Makers of desktop 3D printers need a small stepper motor to turn extruder gears and belt pulleys. It moves in exact steps on command, without a position sensor, and holds still between moves. It bolts to brackets that already exist, drives gears already in stock, and plugs into the printer's present harness. The driver board supplies up to 1.5 A a phase and controls stopping.

The motor runs indoors for many hours at a time, often holding under full current in air at up to 40 °C. The belt pulls its shaft sideways all that time. It sometimes rides on a moving carriage, so mass counts. It is a cheap product, and cost matters in every piece.

| Need | Target or limit |
|---|---|
| Volume | 500,000 a year |
| Mounting | NEMA 17: four M3 threads on a 31 mm square, screws able to enter 4.5 mm; pilot 22 mm (0/-0.05), 2 mm high |
| Frame | within 43 mm square, connector apart |
| Length behind the mounting face | 45 mm at most |
| Connector | takes a six-way PHR-6 plug, 2.0 mm pitch; at most 8 mm beyond the side |
| Shaft, to suit existing gears | 5 mm (0/-0.012), 24 mm beyond the face; 4.5 mm across a flat on the last 20 mm |
| Step | 1.8°, two phases |
| Holding torque | 0.4 N m, 1.5 A in both phases |
| Running torque | 0.27 N m at 600 rpm from 24 V, and at 300 rpm from 12 V |
| Shaft load | 28 N sideways at 20 mm from the face; 10 N along the shaft |
| Life | 5,000 h at 600 rpm under that load |
| Winding temperature | 130 °C at most |
| Mass | 320 g at most |

The designer's answer:

**What 200 steps and 0.4 N m ask for**

Two phases give four steps per magnetic cycle, so 1.8° needs 50 cycles a turn. A claw-pole motor would be cheapest, but it needs 100 magnet poles round its rotor. Even a 36 mm rotor, about the most this frame could hold, leaves π × 36 / 100 = 1.1 mm a pole, with claws to match. Those are too thin to carry useful flux.

I choose a hybrid: one magnet, magnetised along the shaft, between two toothed steel stacks. Fifty teeth on each stack, offset by half a tooth, give the 50 cycles. The stator has eight poles at 45°. That is 6.25 tooth pitches, so neighbouring poles stand a quarter tooth apart and belong to alternate phases. Each pole carries six teeth.

**The air gap decides the torque**

The stator bore is 25 mm and the rotor 24.9 mm, a gap of 0.05 mm a side. A gap of 0.075 mm would be easier to build, but I estimate only 0.37 N m from it. The bore is therefore honed and the rotor teeth ground, both to grade 5.

Even so, the fits let the gap open to 0.059 mm. Rotor stacks of 17 sheets, with a magnet of 1.17 T, would then hold an estimated 0.38 N m, 0.02 short. I give each stack 19 sheets, in a stator 24.5 mm long, and a stronger magnet to fill the longer teeth: 0.38 × 19 / 17 = 0.42 N m.

The caps carry the bearings, so they must centre on the bore itself. The tie screws cannot do it: M3 in 3.4 mm holes leaves 0.2 mm a side, four times the gap. The stator's outside is a blanked, painted edge. Each cap instead has a 24.99 mm spigot, 1.5 mm high, turned in the same chucking as its bearing pocket.

At the limits of the fits, the spigot can shift 0.013 mm, the bearing 0.010 mm in its pocket, and run-out adds 0.010 mm. That uses 0.033 mm of the 0.05.

**Magnet and shaft**

The magnet ring is 23.5 mm across with an 8.2 mm bore, an area of 381 mm². The torque needs about 0.34 mWb across the gap. Ferrite at 0.4 T gives at most 0.15 mWb at any thickness. Neodymium N35SH, at about 1.17 T, gives 0.45 mWb before leakage, and much the same flux would only spread over the longer teeth. N45SH, at about 1.32 T, gives 0.50 mWb, 13% more for teeth 12% longer, so a ring 1 mm thick serves while cold.

The shaft is stainless 303, which is non-magnetic. Carbon steel would carry up to 44 mm² × 1.8 T = 0.08 mWb from stack to stack through the collar between them, about a quarter of the useful flux.

**Fixing two stacks half a tooth apart**

One die makes all the rotor sheets. It cuts the bore's flat a quarter tooth from a groove, so two like stacks placed face to face stand half a tooth apart. The flat alone sets each stack only within a degree. Pawls in the press's nest hold the grooves while the stack goes home.

A smooth press fit would need a closer bore than punching gives, since a 6 mm bore may come about 0.05 mm over size. A straight knurl, 6.09 mm over its crests, still bites there.

Each stack is pressed from its own end against a collar 1.05 mm long. The 1 mm magnet lies between them in glue and takes no pressing force. At an estimated 2.9 kN, the collar's 17 mm² of contact sees about 170 MPa.

**Winding through a 1.3 mm mouth**

Coils wound beforehand would need a split stator, with joints in the flux path and the bore. I keep the sheets whole and wind in place with a needle that enters through slot mouths 1.3 mm wide.

Each pole takes 36 turns of 0.4 mm copper in six layers, which leaves a lane of about 1.9 mm for the needle. A phase has 144 turns of 70 mm: 10.1 m of wire, or 1.38 Ω. Both phases at 1.5 A lose 2 × 1.38 × 1.5² = 6.2 W when cold.

More turns would raise holding torque but cost speed. At 600 rpm the phases see 500 Hz, where an estimated 6.7 mH is 21 Ω, so the full 1.5 A would already need 32 V.

Two PA6 formers line the slots from opposite ends and meet in the middle. They keep the wire 0.9 mm from the steel. That costs copper space, but after draft the 12.25 mm deep liners are still 0.66 mm thick at their tips.

**Bearings under the belt's pull**

The bearing centres are 33.05 mm apart, and the belt pulls 23.7 mm beyond the front one. The front bearing takes 28 × 56.8 / 33.05 = 48 N and the rear one 20 N. Shaft stress at the front bearing is 28 × 23.7 / 12.3 mm³ = 54 MPa. Even tripled for the press fit and the flat's sharp end, it stays below 303's fatigue strength of about 240 MPa.

Plain bushes would be cheaper, but their wear would come straight out of the 0.05 mm gap. I use two shielded 625 ball bearings, rated at about 1.1 kN. Taking belt, spring and end load together as a generous 100 N gives 11³ = 1,331 million turns, or 37,000 h at 600 rpm.

A wave washer behind the rear bearing presses with 15 N, more than the 10 N end load, so the rotor does not shift. A shim picked from 0.1 to 0.5 mm absorbs the stacks' length errors. Moulded spacers, 4 mm long, stand between the stacks and the inner rings.

**Pieces made by the half million**

- **Sheets:** 49 stator and 38 rotor sheets of 0.5 mm electrical steel M400-50A come from progressive dies and interlock by half-sheared dimples. The last sheet of each stack is pierced, so no pegs stand out. Each stator sheet turns a quarter turn on the last, which spreads thickness errors.
- **Caps:** A380 die castings, with stock left on the faces to be turned. The front cap's pilot and mounting face are cut on the finished pocket, so they run true to the shaft.
- **Tie screws:** four M3 × 35, headed to order. They engage 3.2 mm of the front cap's thread and leave 4.8 mm for the customer.

**From coil to plug**

Six wire links join the coils over the front former, led round pins outside the needle's path. The four phase ends go to a C-shaped board on the rear former. Its tab leaves through a notch in the rear cap and carries a bought right-angle socket, rated 2 A a pin. An upright socket would stand behind the motor and use up length. A loose PET ring keeps solder off the cap.

**Building it with a dead magnet**

1. Stack the stator, insert the formers, wind, then fit and solder the board.
2. Press the rotor together, grind and wash it, then add spacers and bearings.
3. Lay the rear cap open side up, with film, shim and washer in it. Add the stator, the rotor and the front cap.
4. Tighten the screws to 0.6 N m, then magnetise.

The rotor goes in unmagnetised, so it neither snaps to the bore nor gathers chips. For the same reason the closed motor is not meant to be opened for service.

**Check against the brief**

- **Mounting:** met. Screws can enter 4.8 mm, of which the first 0.5 mm is countersunk. The pilot is 21.98 mm and 2 mm high.
- **Frame:** met, 42.3 mm of 43, apart from the connector and the ledge under it.
- **Length:** met, 42.2 mm of 45 over the screw heads, which stand 0.2 mm proud.
- **Connector:** size met, 6.55 mm of 8 beyond the side. The phases use pins 1 and 4, 3 and 6; the buyer must confirm that the harness matches.
- **Shaft:** met, 4.995 mm, 24 mm out, with the flat as asked.
- **Step:** met, 360 / (4 × 50) = 1.8°.
- **Holding torque:** not shown when hot. Cold, I estimate 0.42 N m at the widest gap the fits allow. The nominal gap gives 0.22 N m/A × 1.5 A × √2 = 0.47 N m, about 0.46 after saturation. Neodymium loses about 0.11% of its flux a kelvin, so at 100 °C the widest gap would leave only 0.38 N m. A thicker magnet must make that up.
- **Running torque:** probably missed. I estimate 0.28 N m at both speeds before iron loss. At 600 rpm the spare 0.01 N m covers only 0.6 W, and 0.5 mm sheets at 500 Hz will lose more. The core's length hardly moves that figure, since it raises torque per ampere and inductance alike, but iron loss grows with it. Thinner sheets and fewer turns, with the thicker magnet, have to be worked out before release, then tested.
- **Shaft load:** strength and end load met. The side load also bends the shaft by up to 0.008 mm at the rotor. With every fit at its limit, about 0.009 mm of gap is left for bearing play and magnetic pull. Both are still to be calculated, and the caps' fits made closer if they need more. Free running under load is to be tested.
- **Life:** bearing fatigue is met by calculation, 37,000 h; the grease's life at the motor's temperature is to be tested.
- **Winding temperature:** to be tested. An estimated rise of 87 K on a bracket gives 127 °C, a thin margin. If it runs hotter, thinner liners must make room for thicker wire.
- **Mass:** 310 g of 320 on estimate, to be weighed; any excess must come off the caps.
- **Volume and cost:** the processes suit 500,000 a year; not costed. The grinding and honing are the price of the small gap.

design.py (build123d, millimetres) builds the pieces and their assembly, and ends with product, the parts list, where each made piece names the folder of its shop programs. Its other words: bodies: what moves as one, the first standing still; joins: how the copies of a body hold; joints: a tree, each at 0 in the pose drawn; flexible: thin and springy; cables: drawn only; order: each copy with the way it comes from, and how far; show: about six seconds of the product at work; stands: false if it is held, hung or bolted down; mounted: what a wall, door or bench holds; set: formed after fitting; in_place: wound, tied or threaded where it sits; yearly: how many are made in a year; spec: the ratings, loads, sizes and flows of such a product; drives: what moves each axis; tools: tool points with their payload; tolerances: datums, sizes and fits that matter, by piece.

FILE: design.py
"""42-42 hybrid stepper motor: NEMA 17 frame, two phases, 200 steps a turn."""
import math

from build123d import *


# Every piece has the motor's axis along its z and the socket toward its +y.

# Frame
BODY_LENGTH = 42
FRAME = 42.3  # NEMA 17, over the caps at their seats
HOLE_PITCH = 31  # NEMA 17
THREAD = 3  # NEMA 17, M3
THREAD_PITCH = 0.5
THREAD_SINK = 4
PILOT_D = 21.98  # NEMA 17, 22 0/-0.05
PILOT_HEIGHT = 2
SHAFT_HOLE = 9
EDGE_BREAK = 0.3

# Stator core
SHEET = 0.5
STATOR_SHEETS = 49
STATOR_LENGTH = STATOR_SHEETS * SHEET
STATOR_SIDE = 42
STATOR_CORNER_D = 50.2
STATOR_BLEND = 3
DIE_ROLL = 0.1  # the rounded side of a blanked edge
MARK_WIDTH, MARK_DEPTH, MARK_OFFSET = 1, 0.4, 3.4  # one notch a sheet shows how it was turned in the stack

# Poles, slots and holes of the stator
TIE_HOLE, TIE_SINK = 3.4, 3.8
BORE = 25
POLES = 8
POLE_ANGLE = 360 / POLES
POLE_TEETH = 6
YOKE = 18.8  # from the axis to the slot's outer wall
SHOE_BACK = 13.9  # from the axis to the slot's inner wall
STEM = 3.2
SLOT_MOUTH = 1.3  # lets the winding needle through
SLOT_CORNER = 0.3
SHOE_FILLET = 1.2  # leaves 1.2 of steel behind the grooves for the outer teeth's flux
GROOVE_WIDTH, GROOVE_DEPTH, GROOVE_CORNER = 0.95, 0.5, 0.3  # between two teeth, on stator and rotor
STATOR_DIMPLE, STATOR_DIMPLE_AT = 1.5, (12, 18.6)
DIMPLE_HEIGHT = 0.25
DIMPLE_GRIP = 0.02  # peg over pit: the die's opening is wider than its punch

# Shaft
SHAFT_D = 5
END_D = SHAFT_D - 0.005  # NEMA 17, 5 0/-0.012
JOURNAL_D = SHAFT_D + 0.005  # 5 k5, for the bearings
SHAFT_OUT = 24
SHAFT_LENGTH = 64  # it ends inside the rear cap
FLAT_ACROSS, FLAT_LENGTH = 4.5, 20
FLAT_TURN = 35  # of the flat from the socket's side
SHAFT_CHAMFER = 0.4

# The stacks' seats on the shaft
# Each stack is pressed on from its own end, clear of the journal, and stops on the collar; one flat through both seats keys them.
ROTOR_BORE = 6
ROTOR_FLAT = 2.6  # from the axis; it brings a stack within a degree of its place, and the press's pawls set the angle
ROTOR_SEAT_D = ROTOR_BORE + 0.09  # over the crests of a straight knurl, pitch 0.5: only they bite, also in the widest punched bore, with under 2.9 kN a stack
GUIDE_D, GUIDE_LENGTH = ROTOR_BORE - 0.04, 3 * SHEET  # a plain length, on which the flat lines the stack up before the knurl bites
SEAT_LEAD = 0.9  # a 30 degree cone from the journal up to each seat
COLLAR_D = 8
NECK_D, NECK_LENGTH = 5.7, SHEET  # the knurl's run-out on each side of the collar

# Rotor and bearings
ROTOR_TEETH = 50
TOOTH_ANGLE = 360 / ROTOR_TEETH
TOOTH_INDEX = TOOTH_ANGLE / 4  # of a groove from the bore's flat: two like stacks, face to face, stand half a tooth apart
AIR_GAP = 0.05  # a side, between the honed bore and the ground teeth
ROTOR_D = BORE - 2 * AIR_GAP
STACK_SHEETS = 19  # in each half, with its end sheet; 17 would hold only 0.38 N m at the widest gap
ROTOR_DIMPLES, ROTOR_DIMPLE, ROTOR_DIMPLE_R = 5, 1, 10.35
MAGNET_D, MAGNET_BORE, MAGNET_LENGTH, MAGNET_EDGE = 23.5, COLLAR_D + 0.2, 1, 0.2  # about 0.34 mWb through the air gap
COLLAR_LENGTH = MAGNET_LENGTH + 0.05  # the magnet lies in glue, and takes none of the press's force
ROTOR_LENGTH = 2 * STACK_SHEETS * SHEET + COLLAR_LENGTH
SPACER_D, SPACER_BORE, SPACER_LENGTH = 8, 5.2, 4
SPACER_MOUTH = ROTOR_BORE + 0.3  # clears the seat's cone
BEARING_D, BEARING_WIDTH, INNER_RING_D, SHIELD_D, SHIELD_SUNK = 16, 5, 8.5, 13.6, 0.3  # 625ZZ
BALL_D, BALL_CIRCLE = 2.8, 10.3
WASHER_OD, WASHER_ID, WASHER_SHEET, WASHER_FREE = 15.6, 10.6, 0.15, 0.7  # pushed flat it bears 1300 MPa and springs back, so it is also the rotor's stop
WASHER_ROOM, PRELOAD = 0.3, 15  # N in this room, at 940 MPa
WASHER_HEIGHT = WASHER_ROOM + 0.2  # drawn into the outer ring that it presses
SHIM = 0.3  # picked from 0.1 to 0.5 by the gauged lengths of stator and rotor: it holds the washer's room within 0.05

# Caps
FRONT_LENGTH = 8
REAR_LENGTH = BODY_LENGTH - FRONT_LENGTH - STATOR_LENGTH
CAP_CORNER_D = 50.8
CAP_BLEND = 2
OUTER_DRAFT, INNER_DRAFT = 1, 2
STOCK = 0.4  # cast on to the faces that are turned
RELIEF_D, RELIEF_DEPTH = 32.5, 0.3  # left as cast round the pilot
PILOT_UNDERCUT = 0.1
FACE_EDGE = 0.3  # cast round the mounting face
STEP_DEPTH, STEP_R, STEP_DRAFT = 2.2, 3.2, 5  # the rear corners, sunk for the screw heads
REAR_EDGE = 0.5
NOTCH_WIDTH, NOTCH_DEPTH = 16.4, 6.8
LEDGE_WIDTH, LEDGE_REACH, LEDGE_CORNER, LEDGE_RIM = 16, 25.7, 1, 1.3
CAST_CORNER = 0.5

# Inside of the caps
RECESS = 19.4  # from the axis to the eight walls round the coils
RECESS_FILLET = 0.8
FRONT_RECESS_DEPTH, REAR_RECESS_DEPTH = 5.7, 8
HUB_D = 25.7
SPIGOT_D, SPIGOT_HEIGHT = BORE - 0.01, 1.5  # centres the cap in the stator's bore
SPIGOT_UNDERCUT = 0.25  # the hub's shoulder lies below the seat, so that the stator's teeth miss its corner
POCKET_D = BEARING_D + 0.006  # the middle of 16 H6: the outer rings slide
SPIGOT_RUNOUT = 0.02  # to the pocket
SHIELD_RELIEF_D, SHIELD_RELIEF = 12.5, 0.3  # the shoulder touches the outer ring only
STEP_WALL = 1.2

# Tie screws: tightened to 0.6 N m, about 1 kN each; their stretch over ten diameters keeps them tight
FREE_THREAD = 4.8  # what the tie screws leave of the mounting holes; NEMA 17 asks for 4.5, also on a short stack
SCREW_LENGTH = BODY_LENGTH - STEP_DEPTH - FREE_THREAD  # headed to order, two million a year
SCREW_HEAD_D, SCREW_HEAD_HEIGHT, SCREW_CROWN = 5.6, 2.4, 1.2  # ISO 7045 pan head; it stands just proud of the rear face
SCREW_BLANK = THREAD - 0.65 * THREAD_PITCH
CROSS_SPAN, CROSS_WIDTH, CROSS_DEPTH = 3, 0.7, 1.4  # for a size 1 cross driver, straight-sided
CROSS_FUNNEL = 1.9

# Formers and winding
LINER = 0.9
LINER_PLAY = 0.03
LINER_LENGTH = STATOR_LENGTH / 2  # the two formers meet in the middle of the stack
LINER_CORNER = 0.25
FORMER_DRAFT = 0.5
FORMER_OUTSIDE = 18.9
FRONT_WALL_HEIGHT, REAR_WALL_HEIGHT = 3.8, 5.5
SADDLE_EDGE = 0.6
LIP_R, LIP_FOOT, LIP_HEIGHT, LIP_CHAMFER = 13.4, 12.8, 4.4, 2
NEEDLE_REACH = YOKE - LINER  # of the winding needle's tip from the axis; its lanes along the slots and over the poles' ends stay free
POST_D = 1.4
POST_R = NEEDLE_REACH + 0.5 + POST_D / 2  # guide pins and board posts stand in the wall's corners
GUIDE_PIN_HEIGHT, PEG_D = 5.2, 1.2
STAKE_D, STAKE_HEIGHT = 2.2, 0.6  # the pegs' heads, melted down on the board
COPPER, WIRE, WIRE_PITCH = 0.4, 0.44, 0.45  # the wire bare, over its enamel, and as laid
LAYERS, LAYER_TURNS = 6, 6  # 36 turns a pole; a lane of 1.9 stays between neighbouring coils
COIL_TOP = LINER + (LAYERS - 1) * WIRE_PITCH + WIRE  # of the end turns, over the stator's end
COIL_WINDOW = (STEM + 2 * LINER, STATOR_LENGTH + 2 * LINER)
COIL_START = (-(COIL_WINDOW[0] + WIRE) / 2, LAYER_TURNS * WIRE_PITCH / 2, COIL_WINDOW[1] / 2 - SADDLE_EDGE)
COIL_R = (SHOE_BACK + YOKE) / 2
LINK_HEIGHTS = (0.8, 0.3)  # the two phases' links, over the front former's wall
LEAD_BEND = 1.4

# Board and insulating ring
BOARD = 1
BOARD_INNER_R, BOARD_OUTSIDE, BOARD_ARM = 13.6, FORMER_OUTSIDE, 4
BOARD_CORNER = 0.5
TAB_WIDTH, TAB_REACH = 16, 25.5
PEG_HOLE = PEG_D + 0.2
WIRE_NOTCH, WIRE_NOTCH_R, WIRE_NOTCH_ANGLES = 1, 17.5, (32, 78)  # angles from the socket, on both sides
PAD_R, PAD_ANGLES = 15.9, (47, 93)
FILM, FILM_OUTSIDE, FILM_HOLE = 0.25, 17.2, 28.2

# Socket
PINS, PIN_PITCH, PIN_SIZE = 6, 2, 0.5  # JST PH: takes a PHR-6 plug
PIN_GRIP = 0.04  # pin over its hole in the housing
PIN_ROW, PIN_HOLE, PIN_HEIGHT, PIN_TAIL, PIN_TIP = 20.3, 0.75, 3.6, 0.5, 26.1
SOCKET_WIDTH, SOCKET_HEIGHT, SOCKET_BACK, SOCKET_MOUTH = 16, REAR_WALL_HEIGHT, 21.2, 27.7
SOCKET_WING, SOCKET_WING_BACK = 1.5, 19.6
PLUG_WIDTH, PLUG_HEIGHT, PLUG_DEPTH, SOCKET_FLOOR = 12.9, 3.5, 5, 1.3  # the pocket for a JST PHR-6
WINDOW_WIDTH, WINDOW_DEPTH = 8.8, 4.3
LATCH_SLOT_WIDTH, LATCH_SLOT_LENGTH, LATCH_SLOT_DEPTH, LATCH_SLOT_PITCH = 1, 4.2, 0.4, 13

# Ratings
PHASE_OHMS, PHASE_AMPS = 1.38, 1.5  # four coils in series, 6.7 mH, 0.22 N m an ampere; up to 87 K over the room when bolted to a bracket
HOLDING_TORQUE = 0.4  # N m, with both phases on
RUNNING_TORQUE, RPM = 0.27, 600  # from 24 V, where it pulls out at 0.28; from 12 V it keeps this torque to 300 rpm
SIDE_LOAD, SIDE_LOAD_AT, END_LOAD = 28, 20, 10  # N on the shaft

# Places along the axis, from the mounting face
STATOR_FRONT = -FRONT_LENGTH
STATOR_REAR = STATOR_FRONT - STATOR_LENGTH
MIDDLE = (STATOR_FRONT + STATOR_REAR) / 2
ROTOR_FRONT, ROTOR_REAR = MIDDLE + ROTOR_LENGTH / 2, MIDDLE - ROTOR_LENGTH / 2
FRONT_BEARING = ROTOR_FRONT + SPACER_LENGTH
REAR_BEARING = ROTOR_REAR - SPACER_LENGTH - BEARING_WIDTH
FRONT_POCKET_DEPTH = FRONT_BEARING + BEARING_WIDTH - STATOR_FRONT
REAR_POCKET_DEPTH = STATOR_REAR - REAR_BEARING + WASHER_ROOM + SHIM
SHAFT_REAR = SHAFT_OUT - SHAFT_LENGTH
COLLAR_AT = MIDDLE - SHAFT_REAR  # from the shaft's rear end
BOARD_TOP = STATOR_REAR - REAR_WALL_HEIGHT
SCREW_SEAT = -BODY_LENGTH + STEP_DEPTH
AXIS_HEIGHT = FRAME / 2

ON_BASE = (Align.CENTER, Align.CENTER, Align.MIN)
CORNERS = [(x * HOLE_PITCH / 2, y * HOLE_PITCH / 2) for x, y in ((1, 1), (-1, 1), (-1, -1), (1, -1))]
STATOR_DIMPLES = [(sx * x, sy * y) for x, y in (STATOR_DIMPLE_AT, STATOR_DIMPLE_AT[::-1]) for sx in (1, -1) for sy in (1, -1)]
GROOVE_ANGLES = [(k - (POLE_TEETH - 2) / 2) * TOOTH_ANGLE for k in range(POLE_TEETH - 1)]
SHOE_CORNERS = (1, 5)  # of a slot's six, those between stem and shoe
PIN_PLACES = [(k - (PINS - 1) / 2) * PIN_PITCH for k in range(PINS)]


def polar(radius, angle):
    """The point at that angle from the socket's direction, anticlockwise seen from the shaft."""
    return -radius * math.sin(math.radians(angle)), radius * math.cos(math.radians(angle))


def lean(height, angle):
    return height * math.tan(math.radians(angle))


PEGS = [polar(POST_R, k * POLE_ANGLE / 2) for k in (-3, -1, 1, 3)]
ROTOR_DIMPLE_PLACES = [polar(ROTOR_DIMPLE_R, k * 360 / ROTOR_DIMPLES) for k in range(ROTOR_DIMPLES)]


def octagon(inradius, mode=Mode.ADD):
    return RegularPolygon(inradius, POLES, major_radius=False, rotation=POLE_ANGLE / 2, mode=mode)


def drafted(plan, start, end, angle):
    """A prism that narrows from the plan at z = start to z = end."""
    way = (0, 0, math.copysign(1, end - start))
    with BuildPart() as prism:
        extrude(Pos(0, 0, start) * plan, amount=abs(end - start), dir=way)
        draft(prism.faces() - prism.faces().filter_by(Plane.XY), Plane(origin=(0, 0, start), z_dir=way), angle)
    return prism.part


def cored_hole(d, top, bottom, corner=0):
    with BuildPart() as core:
        with Locations((0, 0, bottom)):
            Cone(d / 2 - lean(top - bottom, INNER_DRAFT), d / 2, top - bottom, align=ON_BASE)
        if corner:
            fillet(core.edges().group_by(Axis.Z)[0], corner)
    return core.part


def frame_outline(side, corner_d, blend):
    with BuildSketch() as outline:
        Rectangle(side, side)
        Circle(corner_d / 2, mode=Mode.INTERSECT)
        fillet(outline.vertices(), blend)
    return outline.sketch


def slot_corners(inset=0):
    """The six corners of the winding slot that lies about +y."""
    inner, outer, side = SHOE_BACK + inset, YOKE - inset, STEM / 2 + inset
    half = [Vector(side, y).rotate(Axis.Z, POLE_ANGLE / 2) for y in (inner, outer)]
    tips = [(0, y / math.cos(math.radians(POLE_ANGLE / 2))) for y in (inner, outer)]
    return [tips[0], *((-p.X, p.Y) for p in half), tips[1], *((p.X, p.Y) for p in half[::-1])]


def slot_outline(inset, corner, at_shoe):
    corners = slot_corners(inset)
    with BuildSketch() as slot:
        Polygon(*corners[::-1], align=None)
        for k, point in enumerate(corners):
            fillet(slot.vertices().sort_by_distance(point)[0], at_shoe if k in SHOE_CORNERS else corner)
    return slot.sketch


def at_poles():
    return PolarLocations(0, POLES)


def at_slots():
    return PolarLocations(0, POLES, start_angle=POLE_ANGLE / 2)


def slot_mouths():
    with BuildSketch() as mouths:
        with PolarLocations((BORE / 2 + COIL_R) / 2, POLES, start_angle=POLE_ANGLE / 2):
            Rectangle(COIL_R - BORE / 2 + 1, SLOT_MOUTH)
    return mouths.sketch


def interlocked(blank, places, d, pierced):
    """A lamination with half-sheared dimples (a peg above, a pit below), or with holes for the pegs of its neighbour."""
    with BuildPart() as sheet:
        add(blank)
        with BuildSketch():
            with Locations(*places):
                Circle(d / 2)
        extrude(amount=SHEET if pierced else DIMPLE_HEIGHT, mode=Mode.SUBTRACT)
        if not pierced:
            with BuildSketch(Plane.XY.offset(SHEET)):
                with Locations(*places):
                    Circle((d + DIMPLE_GRIP) / 2)
            extrude(amount=DIMPLE_HEIGHT)
    return sheet.part


def stator_blank():
    with BuildPart() as blank:
        extrude(frame_outline(STATOR_SIDE, STATOR_CORNER_D, STATOR_BLEND), amount=SHEET)
        chamfer(blank.edges().group_by(Axis.Z)[0], DIE_ROLL)
        with BuildSketch():
            Circle(BORE / 2)
            with at_poles():
                with Locations(*(Location(polar(BORE / 2, a), a) for a in GROOVE_ANGLES)):
                    RectangleRounded(GROOVE_WIDTH, 2 * GROOVE_DEPTH, GROOVE_CORNER)
            with at_slots():
                add(slot_outline(0, SLOT_CORNER, SHOE_FILLET))
            add(slot_mouths())
            with Locations(*CORNERS):
                Circle(TIE_HOLE / 2)
            with Locations((STATOR_SIDE / 2, MARK_OFFSET)):
                Rectangle(2 * MARK_DEPTH, MARK_WIDTH)
        extrude(amount=SHEET, mode=Mode.SUBTRACT)
    return blank.part


def make_stator_sheet():
    return interlocked(stator_blank(), STATOR_DIMPLES, STATOR_DIMPLE, pierced=False)


def make_stator_end_sheet():
    with BuildPart() as sheet:
        add(interlocked(stator_blank(), STATOR_DIMPLES, STATOR_DIMPLE, pierced=True))
        with Locations((0, 0, SHEET - EDGE_BREAK)):  # leads the rotor into the bore
            Cone(BORE / 2, BORE / 2 + EDGE_BREAK, EDGE_BREAK, align=ON_BASE, mode=Mode.SUBTRACT)
    return sheet.part


def rotor_bore():
    with BuildSketch() as bore:
        Circle(ROTOR_BORE / 2)
        with Locations((0, ROTOR_FLAT)):
            Rectangle(ROTOR_BORE, ROTOR_BORE, align=(Align.CENTER, Align.MIN), mode=Mode.SUBTRACT)
    return bore.sketch


def rotor_blank():
    with BuildPart() as blank:
        with BuildSketch():
            Circle(ROTOR_D / 2)
            with PolarLocations(ROTOR_D / 2, ROTOR_TEETH, start_angle=90 + TOOTH_INDEX):
                RectangleRounded(2 * GROOVE_DEPTH, GROOVE_WIDTH, GROOVE_CORNER, mode=Mode.SUBTRACT)
            add(rotor_bore(), mode=Mode.SUBTRACT)
        extrude(amount=SHEET)
    return blank.part


def make_rotor_sheet():
    return interlocked(rotor_blank(), ROTOR_DIMPLE_PLACES, ROTOR_DIMPLE, pierced=False)


def make_rotor_end_sheet():
    return interlocked(rotor_blank(), ROTOR_DIMPLE_PLACES, ROTOR_DIMPLE, pierced=True)


def seat_profile(side):
    """Radius and height of a stack's knurl, its guide, the cone and the journal, from the collar toward the front (1) or the rear (-1)."""
    neck, guide, cone = (COLLAR_AT + side * out for out in (COLLAR_LENGTH / 2 + NECK_LENGTH, ROTOR_LENGTH / 2 - GUIDE_LENGTH, ROTOR_LENGTH / 2))
    end = FRONT_BEARING + BEARING_WIDTH - SHAFT_REAR if side > 0 else 0
    return [(ROTOR_SEAT_D / 2, neck), (ROTOR_SEAT_D / 2, guide - side * EDGE_BREAK), (GUIDE_D / 2, guide), (GUIDE_D / 2, cone),
            (JOURNAL_D / 2, cone + side * SEAT_LEAD), (JOURNAL_D / 2, end)]


def make_shaft():
    """z = 0 is the rear end."""
    rear, front = seat_profile(-1), seat_profile(1)
    with BuildPart() as shaft:
        with BuildSketch(Plane.XZ):
            Polygon((0, 0), *rear[::-1], (NECK_D / 2, rear[0][1]), (NECK_D / 2, front[0][1]), *front,
                    (END_D / 2, front[-1][1]), (END_D / 2, SHAFT_LENGTH), (0, SHAFT_LENGTH), align=None)
        revolve(axis=Axis.Z)
        rims = shaft.edges().filter_by(GeomType.CIRCLE).sort_by(Axis.Z)
        chamfer([rims[0], rims[-1]], SHAFT_CHAMFER)
        with Locations((0, 0, COLLAR_AT)):
            Cylinder(COLLAR_D / 2, COLLAR_LENGTH)
        with Locations((0, ROTOR_FLAT, COLLAR_AT)):
            Box(COLLAR_D, COLLAR_D, ROTOR_LENGTH + 2 * SEAT_LEAD, align=(Align.CENTER, Align.MIN, Align.CENTER), mode=Mode.SUBTRACT)
        with Locations((0, FLAT_ACROSS - SHAFT_D / 2, SHAFT_LENGTH - FLAT_LENGTH)):
            Box(SHAFT_D, SHAFT_D, FLAT_LENGTH, align=(Align.CENTER, Align.MIN, Align.MIN), mode=Mode.SUBTRACT)
    return shaft.part


def make_spacer():
    with BuildPart() as spacer:
        taper = lean(SPACER_LENGTH, FORMER_DRAFT)
        Cone(SPACER_D / 2, SPACER_D / 2 - taper, SPACER_LENGTH, align=ON_BASE)
        Cone(SPACER_BORE / 2 + taper, SPACER_BORE / 2, SPACER_LENGTH, align=ON_BASE, mode=Mode.SUBTRACT)
        Cone(SPACER_MOUTH / 2, SPACER_BORE / 2, SEAT_LEAD, align=ON_BASE, mode=Mode.SUBTRACT)
    return spacer.part


def coil_recess(depth):
    """The eight-sided room round a cap's hub."""
    with BuildSketch() as plan:
        octagon(RECESS)
        fillet(plan.vertices(), 2 * RECESS_FILLET)
    with BuildPart() as recess:
        add(drafted(plan.sketch, STOCK, -depth, INNER_DRAFT))
        with Locations((0, 0, -depth)):
            Cone(HUB_D / 2 + lean(depth, INNER_DRAFT), HUB_D / 2 - lean(STOCK, INNER_DRAFT), depth + STOCK, align=ON_BASE, mode=Mode.SUBTRACT)
        fillet(recess.edges().group_by(Axis.Z)[0], RECESS_FILLET)
    return recess.part


def cap_casting(length, recess_depth, pocket_depth):
    """What both caps share, as cast. z = 0 is the seat on the stator; the hub points to +z."""
    top, grown = SPIGOT_HEIGHT + STOCK, 2 * lean(STOCK, OUTER_DRAFT)
    with BuildPart() as cap:
        add(drafted(frame_outline(FRAME + grown, CAP_CORNER_D + grown, CAP_BLEND), STOCK, -length, OUTER_DRAFT))
        add(coil_recess(recess_depth), mode=Mode.SUBTRACT)
        with Locations((0, 0, STOCK)):
            Cone(HUB_D / 2 - lean(STOCK, INNER_DRAFT), HUB_D / 2 - lean(top, INNER_DRAFT), SPIGOT_HEIGHT, align=ON_BASE)
        add(cored_hole(POCKET_D - 2 * STOCK, top, STOCK - pocket_depth, CAST_CORNER), mode=Mode.SUBTRACT)
    return cap.part


def turned_inside(pocket_depth):
    """What the lathe takes off a cap in one chucking: seat, spigot, bearing pocket and shaft hole."""
    spigot, pocket, over, floor = SPIGOT_D / 2, POCKET_D / 2, SPIGOT_HEIGHT + 2 * STOCK, -pocket_depth - SHIELD_RELIEF
    with BuildPart() as cut:
        with BuildSketch(Plane.XZ):
            Polygon((0, over), (0, -BODY_LENGTH), (SHAFT_HOLE / 2, -BODY_LENGTH), (SHAFT_HOLE / 2, floor), (SHIELD_RELIEF_D / 2, floor),
                    (SHIELD_RELIEF_D / 2, -pocket_depth), (pocket, -pocket_depth), (pocket, SPIGOT_HEIGHT - EDGE_BREAK),
                    (pocket + EDGE_BREAK, SPIGOT_HEIGHT), (spigot - EDGE_BREAK, SPIGOT_HEIGHT), (spigot, SPIGOT_HEIGHT - EDGE_BREAK),
                    (spigot, -SPIGOT_UNDERCUT), (HUB_D / 2 + 1, -SPIGOT_UNDERCUT), (HUB_D / 2 + 1, 0), (FRAME, 0), (FRAME, over), align=None)
        revolve(axis=Axis.Z)
    return cut.part


def front_casting():
    face, floor = -FRONT_LENGTH - STOCK, -FRONT_LENGTH + RELIEF_DEPTH
    with BuildPart() as cap:
        add(cap_casting(FRONT_LENGTH + STOCK, FRONT_RECESS_DEPTH, FRONT_POCKET_DEPTH))
        chamfer(cap.faces().sort_by(Axis.Z)[0].outer_wire().edges(), STOCK + FACE_EDGE)
        with Locations((0, 0, face)):
            Cone(RELIEF_D / 2 + STOCK, RELIEF_D / 2 - RELIEF_DEPTH, STOCK + RELIEF_DEPTH, align=ON_BASE, mode=Mode.SUBTRACT)
        with Locations((0, 0, face - PILOT_HEIGHT)):
            height = floor - face + PILOT_HEIGHT
            Cone(PILOT_D / 2 + STOCK, PILOT_D / 2 + STOCK + lean(height, INNER_DRAFT), height, align=ON_BASE)
        fillet(cap.edges().filter_by_position(Axis.Z, floor - 0.01, floor + 0.01).sort_by_distance((0, 0, floor))[0], CAST_CORNER)
        add(cored_hole(SHAFT_HOLE - 2 * STOCK, STOCK - FRONT_POCKET_DEPTH, face - PILOT_HEIGHT), mode=Mode.SUBTRACT)
    return cap.part


def make_front_cap():
    face, top, pilot, hole = -FRONT_LENGTH, -FRONT_LENGTH - PILOT_HEIGHT, PILOT_D / 2, SHAFT_HOLE / 2
    with BuildPart() as cap:
        add(front_casting())
        add(turned_inside(FRONT_POCKET_DEPTH), mode=Mode.SUBTRACT)
        with BuildSketch(Plane.XZ):  # mounting face and pilot
            Polygon((hole, top - 1), (FRAME, top - 1), (FRAME, face), (pilot + 1, face), (pilot + 1, face + PILOT_UNDERCUT), (pilot, face + PILOT_UNDERCUT),
                    (pilot, top + EDGE_BREAK), (pilot - EDGE_BREAK, top), (hole, top), align=None)
        revolve(axis=Axis.Z, mode=Mode.SUBTRACT)
        with Locations(Plane(origin=(0, 0, face), z_dir=(0, 0, -1))):
            with Locations(*CORNERS):
                CounterSinkHole(THREAD / 2, THREAD_SINK / 2, counter_sink_angle=90)
    return cap.part


def socket_notch():
    """The gap in the rear cap's wall, and the tray under the socket's solder joints."""
    with BuildSketch() as gap:
        with Locations((0, BOARD_INNER_R + 2)):
            Rectangle(NOTCH_WIDTH + 2 * lean(NOTCH_DEPTH + STOCK, INNER_DRAFT), LEDGE_REACH - BOARD_INNER_R, align=(Align.CENTER, Align.MIN))
    with BuildSketch() as tray:
        with Locations((0, LEDGE_REACH - LEDGE_RIM)):
            RectangleRounded(LEDGE_WIDTH - 2 * LEDGE_RIM, LEDGE_REACH - RECESS + 2, RECESS_FILLET, align=(Align.CENTER, Align.MAX))
    with BuildPart() as notch:
        add(drafted(gap.sketch, STOCK, -NOTCH_DEPTH, INNER_DRAFT))
        add(drafted(tray.sketch, -NOTCH_DEPTH, -REAR_RECESS_DEPTH, STEP_DRAFT))
    return notch.part


def rear_casting():
    step = -REAR_LENGTH + STEP_DEPTH
    with BuildSketch() as ledge:
        with Locations((0, LEDGE_REACH)):
            RectangleRounded(LEDGE_WIDTH, LEDGE_REACH - RECESS, LEDGE_CORNER, align=(Align.CENTER, Align.MAX))
    with BuildPart() as cap:
        add(cap_casting(REAR_LENGTH, REAR_RECESS_DEPTH, REAR_POCKET_DEPTH))
        add(drafted(ledge.sketch, -NOTCH_DEPTH, -REAR_LENGTH, INNER_DRAFT))
        with BuildSketch(Plane.XY.offset(-REAR_RECESS_DEPTH)):  # bulges that back the sunk corners
            with Locations(*CORNERS):
                Circle(STEP_R + STEP_WALL)
            octagon(RECESS + STOCK, mode=Mode.INTERSECT)
        extrude(amount=REAR_RECESS_DEPTH + step + STEP_WALL, taper=INNER_DRAFT)
        with BuildSketch(Plane.XY.offset(-REAR_LENGTH)):  # sunk corners
            reach = STEP_R + lean(STEP_DEPTH, STEP_DRAFT)
            with GridLocations(HOLE_PITCH + 2 * reach, HOLE_PITCH + 2 * reach, 2, 2):
                RectangleRounded(4 * reach, 4 * reach, reach)
        extrude(amount=STEP_DEPTH, taper=STEP_DRAFT, mode=Mode.SUBTRACT)
        fillet(cap.faces().sort_by(Axis.Z)[0].outer_wire().edges(), REAR_EDGE)
        add(socket_notch(), mode=Mode.SUBTRACT)
        add(cored_hole(SHAFT_HOLE - 2 * STOCK, STOCK - REAR_POCKET_DEPTH, -REAR_LENGTH), mode=Mode.SUBTRACT)
    return cap.part


def make_rear_cap():
    with BuildPart() as cap:
        add(rear_casting())
        add(turned_inside(REAR_POCKET_DEPTH), mode=Mode.SUBTRACT)
        with Locations(Plane(origin=(0, 0, STEP_DEPTH - REAR_LENGTH), z_dir=(0, 0, -1))):
            with Locations(*CORNERS):
                CounterSinkHole(TIE_HOLE / 2, TIE_SINK / 2, counter_sink_angle=90)
        chamfer(cap.faces().sort_by(Axis.Z)[0].inner_wires()[0].edges(), EDGE_BREAK)
    return cap.part


def slot_liner():
    taper = lean(LINER_LENGTH, FORMER_DRAFT)
    with BuildPart() as liner:
        add(drafted(slot_outline(LINER_PLAY, SLOT_CORNER, SHOE_FILLET - LINER_PLAY), 0, -LINER_LENGTH, FORMER_DRAFT))
        add(drafted(slot_outline(LINER - taper, LINER_CORNER, LINER_CORNER), -LINER_LENGTH, 0, FORMER_DRAFT), mode=Mode.SUBTRACT)
        with BuildSketch(Plane.XZ):  # open toward the slot's mouth
            Polygon((-SLOT_MOUTH / 2, 0), (-SLOT_MOUTH / 2 - taper, -LINER_LENGTH), (SLOT_MOUTH / 2 + taper, -LINER_LENGTH), (SLOT_MOUTH / 2, 0), align=None)
        extrude(amount=-COIL_R - 1, mode=Mode.SUBTRACT)
    return liner.part


def pole_end():
    """The saddle that the wire runs over, and the lip that keeps it out of the bore."""
    back = SHOE_BACK + LINER
    half = lean(back, POLE_ANGLE / 2)
    with BuildPart() as end:
        with BuildSketch():
            with Locations((0, LIP_FOOT)):
                Rectangle(2 * half, back - LIP_FOOT, align=(Align.CENTER, Align.MIN))
            Circle(LIP_R, mode=Mode.SUBTRACT)
            add(slot_mouths(), mode=Mode.SUBTRACT)
        extrude(amount=LIP_HEIGHT, taper=FORMER_DRAFT)
        with BuildSketch(Plane.XZ):
            with GridLocations(2 * half, 1, 2, 1):
                with Locations((0, LIP_HEIGHT)):
                    RegularPolygon(LIP_CHAMFER + SLOT_MOUTH / 2, 4)
        extrude(amount=-COIL_R, mode=Mode.SUBTRACT)
        with BuildSketch(Plane.XZ.offset(-SHOE_BACK)) as saddle:
            Rectangle(STEM + 2 * LINER, LINER, align=(Align.CENTER, Align.MIN))
            fillet(saddle.vertices().group_by(Axis.Y)[-1], SADDLE_EDGE)
        extrude(amount=SHOE_BACK + LINER / 2 - YOKE)
    return end.part


def former(wall_height):
    """z = 0 lies on the stator's end; the liners reach into its slots toward -z."""
    with BuildSketch() as inside:
        octagon(YOKE - LINER + lean(wall_height, FORMER_DRAFT))
    with BuildPart() as body:
        with BuildSketch():
            octagon(FORMER_OUTSIDE)
        extrude(amount=wall_height, taper=FORMER_DRAFT)
        add(drafted(inside.sketch, wall_height, 0, FORMER_DRAFT), mode=Mode.SUBTRACT)
        with at_poles():
            add(pole_end())
        with at_slots():
            add(slot_liner())
    return body.part


def make_front_former():
    with BuildPart() as body:
        add(former(FRONT_WALL_HEIGHT))
        with BuildSketch():  # pins that lead the wire from coil to coil along the top of the wall
            with PolarLocations(POST_R, POLES, start_angle=POLE_ANGLE / 2):
                Circle(POST_D / 2)
        extrude(amount=GUIDE_PIN_HEIGHT, taper=FORMER_DRAFT)
    return body.part


def posted_former():
    with BuildPart() as body:
        add(former(REAR_WALL_HEIGHT))
        with BuildSketch():  # posts for the board
            with Locations(*PEGS):
                Circle(POST_D / 2)
        extrude(amount=REAR_WALL_HEIGHT, taper=FORMER_DRAFT)
    return body.part


def staked_peg():
    with BuildPart() as peg:
        Cylinder(PEG_D / 2, BOARD, align=ON_BASE)
        with Locations((0, 0, BOARD)):
            Cylinder(STAKE_D / 2, STAKE_HEIGHT, align=ON_BASE)
        fillet(peg.edges().group_by(Axis.Z)[-1], EDGE_BREAK)
    return peg.part


def make_rear_former():
    with BuildPart() as body:
        add(posted_former())
        with Locations(*((x, y, REAR_WALL_HEIGHT) for x, y in PEGS)):
            add(staked_peg())
    return body.part


def winding():
    """The wire's way round a pole: each straight, the radius of the corner after it, and how far that corner steps along the stem."""
    across, along = (side - 2 * SADDLE_EDGE for side in COIL_WINDOW)
    for layer in range(LAYERS):
        radius, step = SADDLE_EDGE + WIRE / 2 + layer * WIRE_PITCH, (WIRE_PITCH if layer % 2 else -WIRE_PITCH) / 4
        for turn in range(LAYER_TURNS):
            climb = WIRE_PITCH * (turn == LAYER_TURNS - 1)  # on to the next layer
            yield from ((straight, radius, step) for straight in (along, across, along, across + climb))


def make_coil():
    # One enamelled wire, wound about y, the pole's stem. A needle winder lays it in place
    at, heading, quarter = Vector(COIL_START), Vector(0, 0, -1), 4 / 3 * math.tan(math.pi / 8)
    *sides, last = winding()
    with BuildPart() as coil:
        with BuildLine() as path:
            for straight, radius, step in sides:
                corner, inward = Line(at, at + heading * straight) @ 1, heading.cross(Vector(0, 1, 0))
                at = corner + (heading + inward) * radius + (0, step, 0)
                Bezier(corner, corner + heading * radius * quarter, at - inward * radius * quarter, at)
                heading = inward
            Line(at, at + heading * last[0])
        with BuildSketch(Plane(origin=COIL_START)):
            Circle(WIRE / 2)
        sweep(path=path.wire(), clean=False)
    return coil.part


def board_outline():
    with BuildSketch() as outline:
        octagon(BOARD_OUTSIDE)
        Rectangle(TAB_WIDTH, TAB_REACH, align=(Align.CENTER, Align.MIN))
        Circle(BOARD_INNER_R, mode=Mode.SUBTRACT)
        with Locations((0, -BOARD_ARM)):
            Rectangle(FRAME, FRAME, align=(Align.CENTER, Align.MAX), mode=Mode.SUBTRACT)
        with Locations(*CORNERS[:2]):  # clear of the rear cap's bulges
            Circle(STEP_R + STEP_WALL + EDGE_BREAK, mode=Mode.SUBTRACT)
        fillet(outline.vertices(), BOARD_CORNER)
        with Locations(*(Location(polar(WIRE_NOTCH_R + 2, s * a), s * a + 90) for a in WIRE_NOTCH_ANGLES for s in (1, -1))):
            SlotCenterToCenter(4, WIRE_NOTCH, mode=Mode.SUBTRACT)
    return outline.sketch


def make_board():
    with BuildPart() as board:
        extrude(board_outline(), amount=BOARD)
        with Locations(*PEGS):
            Hole(PEG_HOLE / 2)
        with Locations(*((x, PIN_ROW) for x in PIN_PLACES)):
            Hole(PIN_HOLE / 2)
    return board.part


def make_insulating_ring():
    with BuildPart() as ring:
        with BuildSketch() as plan:
            octagon(FILM_OUTSIDE)
            fillet(plan.vertices(), BOARD_CORNER)
            Circle(FILM_HOLE / 2, mode=Mode.SUBTRACT)
        extrude(amount=FILM)
    return ring.part


def bent_square(size):
    """z = 0 is the board's top."""
    with BuildPart() as square:
        with BuildLine(Plane.YZ) as path:
            FilletPolyline((PIN_ROW, -BOARD - PIN_TAIL), (PIN_ROW, PIN_HEIGHT), (PIN_TIP, PIN_HEIGHT), radius=PIN_SIZE)
        with BuildSketch(Plane(origin=(0, PIN_ROW, -BOARD - PIN_TAIL))):
            Rectangle(size, size)
        sweep(path=path.wire())
    return square.part


def make_socket_pin():
    with BuildPart() as pin:
        add(bent_square(PIN_SIZE))
        chamfer(pin.edges().group_by(Axis.Y)[-1], PIN_SIZE / 4)
    return pin.part


def make_socket_housing():
    """z = 0 is the board's top."""
    from_back, from_mouth = (Align.CENTER, Align.MIN, Align.MIN), (Align.CENTER, Align.MAX, Align.MIN)
    with BuildPart() as housing:
        with Locations((0, SOCKET_WING_BACK)):
            Box(SOCKET_WIDTH, SOCKET_MOUTH - SOCKET_WING_BACK, SOCKET_HEIGHT, align=from_back)
            Box(SOCKET_WIDTH - 2 * SOCKET_WING, SOCKET_BACK - SOCKET_WING_BACK, SOCKET_HEIGHT, align=from_back, mode=Mode.SUBTRACT)
        with Locations((0, SOCKET_MOUTH, SOCKET_FLOOR)):
            Box(PLUG_WIDTH, PLUG_DEPTH, PLUG_HEIGHT, align=from_mouth, mode=Mode.SUBTRACT)
        chamfer(housing.faces().sort_by(Axis.Y)[-1].inner_wires()[0].edges(), EDGE_BREAK)
        with Locations((0, SOCKET_MOUTH, SOCKET_FLOOR)):  # the window keys the plug
            Box(WINDOW_WIDTH, WINDOW_DEPTH, SOCKET_HEIGHT, align=from_mouth, mode=Mode.SUBTRACT)
        with Locations(*((s * LATCH_SLOT_PITCH / 2, SOCKET_BACK, SOCKET_HEIGHT - LATCH_SLOT_DEPTH) for s in (1, -1))):
            Box(LATCH_SLOT_WIDTH, LATCH_SLOT_LENGTH, LATCH_SLOT_DEPTH, align=from_back, mode=Mode.SUBTRACT)
        with Locations(*((x, 0, 0) for x in PIN_PLACES)):
            add(bent_square(PIN_SIZE - PIN_GRIP), mode=Mode.SUBTRACT)
    return housing.part


def make_magnet():
    with BuildPart() as magnet:
        Cylinder(MAGNET_D / 2, MAGNET_LENGTH)
        Hole(MAGNET_BORE / 2)
        chamfer(magnet.edges().filter_by(GeomType.CIRCLE), MAGNET_EDGE)
    return magnet.part


def make_inner_ring():
    with BuildPart() as ring:
        Cylinder(INNER_RING_D / 2, BEARING_WIDTH, align=ON_BASE)
        Hole(SHAFT_D / 2)
        chamfer(ring.edges().filter_by(GeomType.CIRCLE).group_by(SortBy.RADIUS)[0], EDGE_BREAK)
        with Locations((0, 0, BEARING_WIDTH / 2)):  # raceway
            Torus(BALL_CIRCLE / 2, BALL_D / 2, mode=Mode.SUBTRACT)
    return ring.part


def make_outer_ring():
    # with its shields, and the row of balls as one ring
    with BuildPart() as ring:
        Cylinder(BEARING_D / 2, BEARING_WIDTH, align=ON_BASE)
        fillet(ring.edges().filter_by(GeomType.CIRCLE), EDGE_BREAK)
        with Locations((0, 0, 0), (0, 0, BEARING_WIDTH - SHIELD_SUNK)):
            Cylinder(SHIELD_D / 2, SHIELD_SUNK, align=ON_BASE, mode=Mode.SUBTRACT)
        Hole(INNER_RING_D / 2 + 0.1)
        with Locations((0, 0, BEARING_WIDTH / 2)):
            Torus(BALL_CIRCLE / 2, BALL_D / 2 - 0.02)
    return ring.part


def washer_wave(radius):
    wave = (WASHER_HEIGHT - WASHER_SHEET) / 2
    turns = [math.radians(a) for a in range(0, 360, 10)]
    return Edge.make_spline([(radius * math.cos(a), radius * math.sin(a), wave + wave * math.cos(3 * a)) for a in turns], periodic=True)


def make_wave_washer():
    with BuildPart() as washer:
        extrude(Face.make_surface_from_curves(washer_wave(WASHER_ID / 2), washer_wave(WASHER_OD / 2)), amount=WASHER_SHEET, dir=(0, 0, 1))
    return washer.part


def make_shim():
    with BuildPart() as shim:
        Cylinder(WASHER_OD / 2, SHIM, align=ON_BASE)
        Hole(WASHER_ID / 2)
    return shim.part


def cross_outline():
    arm, tip = CROSS_WIDTH / 2, CROSS_SPAN / 2
    return [tuple(Vector(p).rotate(Axis.Z, 90 * k))[:2] for k in range(4) for p in ((tip, -arm), (tip, arm), (arm, arm))]


def make_tie_screw():
    """z = 0 is the face under the head."""
    with BuildPart() as screw:
        Cylinder(SCREW_HEAD_D / 2, SCREW_HEAD_HEIGHT, align=ON_BASE)
        fillet(screw.edges().filter_by(GeomType.CIRCLE).sort_by(Axis.Z)[-1], SCREW_CROWN)
        Cylinder(SCREW_BLANK / 2, THREAD_PITCH, align=(Align.CENTER, Align.CENTER, Align.MAX))
        with Locations((0, 0, -SCREW_LENGTH)):
            Cylinder(THREAD / 2, SCREW_LENGTH - THREAD_PITCH, align=ON_BASE)
        chamfer(screw.edges().filter_by(GeomType.CIRCLE).sort_by(Axis.Z)[0], EDGE_BREAK)
        with BuildSketch(Plane.XY.offset(SCREW_HEAD_HEIGHT)):
            Polygon(*cross_outline(), align=None)
        extrude(amount=-CROSS_DEPTH, mode=Mode.SUBTRACT)
        with Locations((0, 0, SCREW_HEAD_HEIGHT - CROSS_DEPTH)):
            Cone(CROSS_WIDTH / 4, CROSS_FUNNEL / 2, CROSS_DEPTH, align=ON_BASE, mode=Mode.SUBTRACT)
    return screw.part


# The motor lies on its side, the shaft toward +x and the socket up.
MOTOR = Location(Plane(origin=(0, 0, AXIS_HEIGHT), x_dir=(0, 1, 0), z_dir=(1, 0, 0)))


def place(z, turn=0, flipped=False):
    return MOTOR * Location((0, 0, z), turn) * Rotation(0, 180 * flipped, 0)


def stator_place(k):
    """Each sheet lies a quarter turn on from the one behind it."""
    return place(STATOR_REAR + k * SHEET, 90 * (k + 1))


def coil_place(pole):
    """Every second coil of a phase runs the other way round its stem, so that the phase's poles are north and south in turn."""
    return place(MIDDLE, pole * POLE_ANGLE) * Location((0, COIL_R, 0), 180 * (pole // 2 % 2))


def rotor_place(half, k):
    """Sheet k, counted from the magnet outward. The rear half lies the other way up on the same flat."""
    out = COLLAR_LENGTH / 2 + k * SHEET
    return place(MIDDLE - out if half else MIDDLE + out, FLAT_TURN, flipped=half)

if __name__ == "__main__":
    stator_sheet, rotor_sheet, rotor_end_sheet = make_stator_sheet(), make_rotor_sheet(), make_rotor_end_sheet()
    coil, pin, spacer, screw = make_coil(), make_socket_pin(), make_spacer(), make_tie_screw()
    inner_ring, outer_ring = make_inner_ring(), make_outer_ring()
    assembly = Compound(children=[
        place(STATOR_FRONT, flipped=True) * make_front_cap(),  # Front cap-1
        place(STATOR_REAR) * make_rear_cap(),  # Rear cap-1
        *[stator_place(k) * stator_sheet for k in range(STATOR_SHEETS - 1)],  # Stator sheet
        stator_place(STATOR_SHEETS - 1) * make_stator_end_sheet(),  # Stator end sheet-1
        place(STATOR_FRONT) * make_front_former(),  # Front former-1
        place(STATOR_REAR, flipped=True) * make_rear_former(),  # Rear former-1
        *[coil_place(k) * coil for k in range(POLES)],  # Coil
        place(BOARD_TOP - BOARD) * make_board(),  # Board-1
        place(BOARD_TOP) * make_socket_housing(),  # Socket housing-1
        *[place(BOARD_TOP) * Location((x, 0, 0)) * pin for x in PIN_PLACES],  # Socket pin
        place(STATOR_REAR - REAR_RECESS_DEPTH) * make_insulating_ring(),  # Insulating ring-1
        place(SHAFT_REAR, FLAT_TURN) * make_shaft(),  # Shaft-1
        *[rotor_place(half, k) * rotor_sheet for half in (0, 1) for k in range(STACK_SHEETS - 1)],  # Rotor sheet
        *[rotor_place(half, STACK_SHEETS - 1) * rotor_end_sheet for half in (0, 1)],  # Rotor end sheet
        place(MIDDLE) * make_magnet(),  # Magnet-1
        place(ROTOR_FRONT) * spacer,  # Spacer-1
        place(ROTOR_REAR, flipped=True) * spacer,  # Spacer-2
        *[place(z) * inner_ring for z in (FRONT_BEARING, REAR_BEARING)],  # Bearing inner ring
        *[place(z) * outer_ring for z in (FRONT_BEARING, REAR_BEARING)],  # Bearing outer ring
        place(REAR_BEARING - WASHER_ROOM) * make_wave_washer(),  # Wave washer-1
        place(STATOR_REAR - REAR_POCKET_DEPTH) * make_shim(),  # Shim-1
        *[MOTOR * Location((x, y, SCREW_SEAT), (0, 180, 0)) * screw for x, y in CORNERS],  # Tie screw
    ])


def copies(name, count, first=1):
    return [f"{name}-{k}" for k in range(first, first + count)]


def rotor_stack(half):
    """The copies of one half of the rotor, from the magnet outward."""
    plain = STACK_SHEETS - 1
    return [*copies("Rotor sheet", plain, half * plain + 1), f"Rotor end sheet-{half + 1}"]


def put(names, way, travel):
    return {"put": [names] if isinstance(names, str) else names, "from": way, "travel": travel}


def stacked(names, way):
    return [{"put": names[:1]}, *(put(name, way, 2) for name in names[1:])]


def spot(plan, z, turn=0):
    """The point (x, y) of the motor's cross-section at z, turned about the shaft."""
    return (place(z, turn) * Location((*plan, 0))).position


def wire(points, headings=()):
    """A run of the winding wire; where no heading is given, it follows its neighbours."""
    ends = [points[0], *points, points[-1]]
    ways = [dict(headings).get(k, after - before).normalized() for k, (before, after) in enumerate(zip(ends, ends[2:]))]
    return {"d": WIRE, "finish": "copper", "through": [["stator", list(p), list(way)] for p, way in zip(points, ways)]}


def link(pole):
    """From a coil to the next of its phase, clockwise: behind two guide pins, and on top of the wall between them, outside the needle's reach."""
    angle, z, on_coil = pole * POLE_ANGLE, STATOR_FRONT + FRONT_WALL_HEIGHT + LINK_HEIGHTS[pole % 2], STATOR_FRONT + COIL_TOP + WIRE / 2
    behind_pin, at_wall = POST_R + (POST_D + WIRE) / 2, FORMER_OUTSIDE - WIRE
    return wire([
        spot((STEM / 2, COIL_R), on_coil, angle),
        spot((0, behind_pin), z, angle - POLE_ANGLE / 2),
        *(spot((x, at_wall), z, angle - POLE_ANGLE) for x in (-STEM, STEM)),
        spot((0, behind_pin), z, angle - 1.5 * POLE_ANGLE),
        spot((-STEM / 2, COIL_R), on_coil, angle - 2 * POLE_ANGLE),
    ])


def lead(pole, side, far):
    """From a phase's end, under the board, up through a notch, and on to its pad."""
    start, notch_angle, axial = pole * POLE_ANGLE, side * WIRE_NOTCH_ANGLES[far], Vector(REAR)
    middle, under, over = BOARD_TOP - BOARD / 2, BOARD_TOP - BOARD / 2 + LEAD_BEND, BOARD_TOP - BOARD / 2 - LEAD_BEND
    notch = [spot((0, WIRE_NOTCH_R), z, notch_angle) for z in (under, middle, over)]
    run = [spot((0, COIL_R), STATOR_REAR - COIL_TOP - WIRE / 2, start)]
    if abs(notch_angle - start) > POLE_ANGLE / 2:  # it passes inside a post
        run.append(spot((0, COIL_R), under, start + side * POLE_ANGLE / 2))
    pad = spot((0, PAD_R), BOARD_TOP - BOARD - WIRE / 2, side * PAD_ANGLES[far])
    coming, going = (Vector(0, v.Y, v.Z).normalized() for v in (notch[0] - run[-1], pad - notch[2]))
    points = [*run, notch[0] - coming * LEAD_BEND, notch[1], notch[2] + going * LEAD_BEND, pad]
    return wire(points, dict(enumerate((coming, axial, going, going), len(run))))


FRONT, REAR = [1, 0, 0], [-1, 0, 0]
STATOR_STACK = [*copies("Stator sheet", STATOR_SHEETS - 1), "Stator end sheet-1"]
COILS, SOCKET_PINS, SCREWS = copies("Coil", POLES), copies("Socket pin", PINS), copies("Tie screw", 4)
STEEL, BLACK = "electrical steel M400-50A", "#26262b paint"
NYLON = "PA6"  # a translucent, heat-stabilised grade for class B, 130 C
SOCKET = "PH 2.0 right-angle motor socket, 6 pins, 16 wide, 2 A 100 V"
ON_SEAT, ON_SPIGOT, ON_POCKET = [0, -(RECESS + FRAME / 2) / 2, 0], [SPIGOT_D / 2, 0, SPIGOT_HEIGHT / 2], [POCKET_D / 2, 0, -BEARING_WIDTH / 2]
CAP_FITS = {"datums": [ON_SEAT, ON_POCKET], "features": [{"at": ON_POCKET, "size": "JS6"}, {"at": ON_SPIGOT, "size": "js6", "position": SPIGOT_RUNOUT}]}
BORE_FIT = {"features": [{"at": [0, 0, DIE_ROLL], "d": BORE, "size": "H5"}]}
ROTOR_FIT = {"features": [{"at": [0, 0, SHEET / 2], "d": ROTOR_D, "size": "h5"}]}

product = {
    "name": "42-42 hybrid stepper motor, NEMA 17",
    "yearly": 500000,
    "pieces": {
        "Front cap": {"folder": "front_cap", "material": "aluminium A380", "finish": "aluminium",
                      "threads": [{"male": False, "d": THREAD, "pitch": THREAD_PITCH, "from": [x, y, -FRONT_LENGTH], "to": [x, y, 0]} for x, y in CORNERS]},
        "Rear cap": {"folder": "rear_cap", "material": "aluminium A380", "finish": "aluminium"},
        "Stator sheet": {"folder": "stator_sheet", "material": STEEL, "finish": BLACK},  # only the stack's outside is painted
        "Stator end sheet": {"folder": "stator_end_sheet", "material": STEEL, "finish": BLACK},  # painted with the stack
        "Front former": {"folder": "front_former", "material": NYLON, "finish": "#dfe4ee plastic"},
        "Rear former": {"folder": "rear_former", "material": NYLON, "finish": "#dfe4ee plastic", "set": True},
        "Coil": {"folder": "coil", "material": "copper", "finish": "copper", "flexible": True},  # soft enamelled wire, not a spring
        "Board": {"folder": "board", "material": "FR4", "finish": "green plastic"},
        "Insulating ring": {"folder": "insulating_ring", "material": "PET", "finish": "#eeeeea plastic"},
        "Shaft": {"folder": "shaft", "material": "stainless steel 303", "finish": "stainless steel"},
        "Rotor sheet": {"folder": "rotor_sheet", "material": STEEL, "finish": "steel"},
        "Rotor end sheet": {"folder": "rotor_end_sheet", "material": STEEL, "finish": "steel"},
        "Spacer": {"folder": "spacer", "material": "PA6-GF30", "finish": "dark grey plastic"},
        "Socket housing": {"bought": SOCKET, "material": "PA66", "finish": "#f1f0e8 plastic", "grams": 0.4},
        "Socket pin": {"bought": SOCKET, "material": "brass", "finish": "tin", "grams": 0.02},
        "Magnet": {"bought": f"ring magnet {MAGNET_D} x {MAGNET_BORE:g} x {MAGNET_LENGTH}, neodymium N45SH, 150 C, oriented along its axis, supplied unmagnetised",
                   "material": "neodymium magnet", "finish": "nickel", "grams": 2.8},
        "Bearing inner ring": {"bought": "BEARING 625"},
        "Bearing outer ring": {"bought": "BEARING 625"},
        "Wave washer": {"bought": f"wave spring washer for bearing 625, {WASHER_OD} x {WASHER_ID} x {WASHER_SHEET}, {WASHER_FREE} free, {PRELOAD} N at {WASHER_ROOM}",
                        "material": "spring steel", "finish": "blackened steel", "grams": 0.12, "flexible": True},
        "Shim": {"bought": f"shim ring for bearing 625, {WASHER_ID} x {WASHER_OD} x {SHIM}, steel", "material": "steel strip, cold rolled", "finish": "steel", "grams": 0.24},
        "Tie screw": {"folder": "tie_screw", "material": "cold-heading steel C10C", "finish": "zinc steel",
                      "threads": [{"male": True, "d": THREAD, "pitch": THREAD_PITCH, "from": [0, 0, -THREAD_PITCH], "to": [0, 0, -SCREW_LENGTH]}]},
    },
    # the fits that keep the rotor in the middle of the air gap
    "tolerances": {"Front cap": CAP_FITS, "Rear cap": CAP_FITS, "Stator sheet": BORE_FIT, "Stator end sheet": BORE_FIT,
                   "Rotor sheet": ROTOR_FIT, "Rotor end sheet": ROTOR_FIT},
    "bodies": {
        "stator": ["Front cap-1"],
        "rotor": ["Shaft-1", *rotor_stack(0), *rotor_stack(1), "Magnet-1", *copies("Spacer", 2), *copies("Bearing inner ring", 2)],
    },
    "joins": [
        *([a, b, "press"] for stack in (STATOR_STACK, rotor_stack(0), rotor_stack(1)) for a, b in zip(stack, stack[1:])),  # dimples, interlocked in the die
        *([sheet, "Shaft-1", "press"] for half in (0, 1) for sheet in rotor_stack(half)[1:-round(GUIDE_LENGTH / SHEET)]),  # those on the knurls
        *(["Magnet-1", rotor_stack(half)[0], "glue"] for half in (0, 1)),
        *([ring, "Shaft-1", "press"] for ring in copies("Bearing inner ring", 2)),
        ["Rear former-1", "Board-1", "stake"],
        *([name, "Socket housing-1", "press"] for name in SOCKET_PINS),  # as the socket is sold
        *([name, "Board-1", "solder"] for name in SOCKET_PINS),
    ],
    "joints": [{"name": "shaft", "type": "hinge", "on": "stator", "moves": "rotor", "at": [0, 0, AXIS_HEIGHT], "axis": FRONT}],
    "drives": [{"joint": "shaft", "by": ["Stator sheet-28", "Rotor sheet-1"], "rated": RUNNING_TORQUE, "peak": HOLDING_TORQUE, "speed": 6 * RPM, "brake": False}],
    # a motor carries no payload; this is the shaft's rated side load
    "tools": [{"on": "Shaft-1", "at": [SIDE_LOAD_AT, 0, AXIS_HEIGHT], "payload_kg": SIDE_LOAD / 10}],
    "stands": False,
    "mounted": ["Front cap-1"],  # in use it is bolted on by its NEMA 17 face
    # Supply: two H-bridges outside the motor chop 24 V (12 V at half the speed) to 1.5 A a phase, through the socket (2 A a pin) and 0.7 tracks.
    # Phase A: pin 1, coils 8, 6, 4 and 2, pin 4. Phase B: pin 3, coils 7, 5, 3 and 1, pin 6. Pins 2 and 5 are free.
    # There is no brake, encoder or sensor; the driver stops the motor and limits its current.
    # Each phase is one unbroken wire, soldered to two pads; its links and leads are drawn to the coils' end turns
    "cables": [
        lead(-1, -1, far=False), *(link(pole) for pole in (7, 5, 3)), lead(1, 1, far=True),
        lead(-2, -1, far=True), *(link(pole) for pole in (6, 4, 2)), lead(0, 1, far=False),
    ],
    # The stacks leave the die whole; the stator is painted and honed as a stack
    # The front stack is pressed on while the shaft stands on its short end, the rear one against the front stack: the output end takes no load.
    # The press's nest holds the shaft by its flat, and tapered pawls in the grooves keep the stacks half a tooth apart, within 0.25 degrees, while the knurl bites.
    # The motor is built up on the rear cap, which lies open side up: its hub centres the film, and its pocket the shim and the washer.
    # The magnet stays dead until the screws are tight; then one pulse along the shaft magnetises it in the closed motor.
    "order": [
        {"group": "wound stator", "steps": [
            *stacked(STATOR_STACK, FRONT),
            put("Front former-1", FRONT, 15),
            put("Rear former-1", REAR, 15),
            *({"put": [name], "in_place": "wound"} for name in COILS),
            {"group": "board", "steps": [{"put": ["Board-1"]}, put(["Socket housing-1", *SOCKET_PINS], FRONT, 5)]},
            put("@board", REAR, 10),
        ]},
        {"group": "rotor", "steps": [
            {"put": ["Shaft-1"]},
            {"group": "front stack", "steps": stacked(rotor_stack(0), FRONT)},
            put("@front stack", FRONT, 45),
            put("Magnet-1", REAR, 25),
            {"group": "rear stack", "steps": stacked(rotor_stack(1), REAR)},
            put("@rear stack", REAR, 25),
            put("Spacer-1", FRONT, 40),
            put("Spacer-2", REAR, 15),
            put(["Bearing inner ring-1", "Bearing outer ring-1"], FRONT, 35),
            put(["Bearing inner ring-2", "Bearing outer ring-2"], REAR, 10),
        ]},
        {"put": ["Rear cap-1"]},
        put("Insulating ring-1", FRONT, 15),
        put("Shim-1", FRONT, 15),
        put("Wave washer-1", FRONT, 15),
        put("@wound stator", FRONT, 15),
        put("@rotor", FRONT, 40),
        put("Front cap-1", FRONT, 40),
        put(SCREWS, REAR, 40),
    ],
    "show": [
        {"move": {"shaft": 90}, "seconds": 0.8},
        {"move": {"shaft": 180}, "seconds": 0.8},
        {"move": {"shaft": 900}, "seconds": 2.2, "steady": True},
        {"move": {"shaft": 0}, "seconds": 2.2},
    ],
    "spec": {
        "size": [BODY_LENGTH + SHAFT_OUT, FRAME, None],
        "grams": 310,
        "mates": [["Front cap-1", "NEMA 17"]],
        "volts": 24,
        "watts": round(2 * PHASE_OHMS * PHASE_AMPS ** 2, 1),
        "loads": [
            {"on": "Shaft-1", "newtons": SIDE_LOAD, "way": [0, 0, -1], "at": [SIDE_LOAD_AT, 0, AXIS_HEIGHT]},
            {"on": "Shaft-1", "newtons": END_LOAD, "way": REAR, "at": [SHAFT_OUT, 0, AXIS_HEIGHT]},
            {"joint": "shaft", "newton_metres": HOLDING_TORQUE},
        ],
    },
}
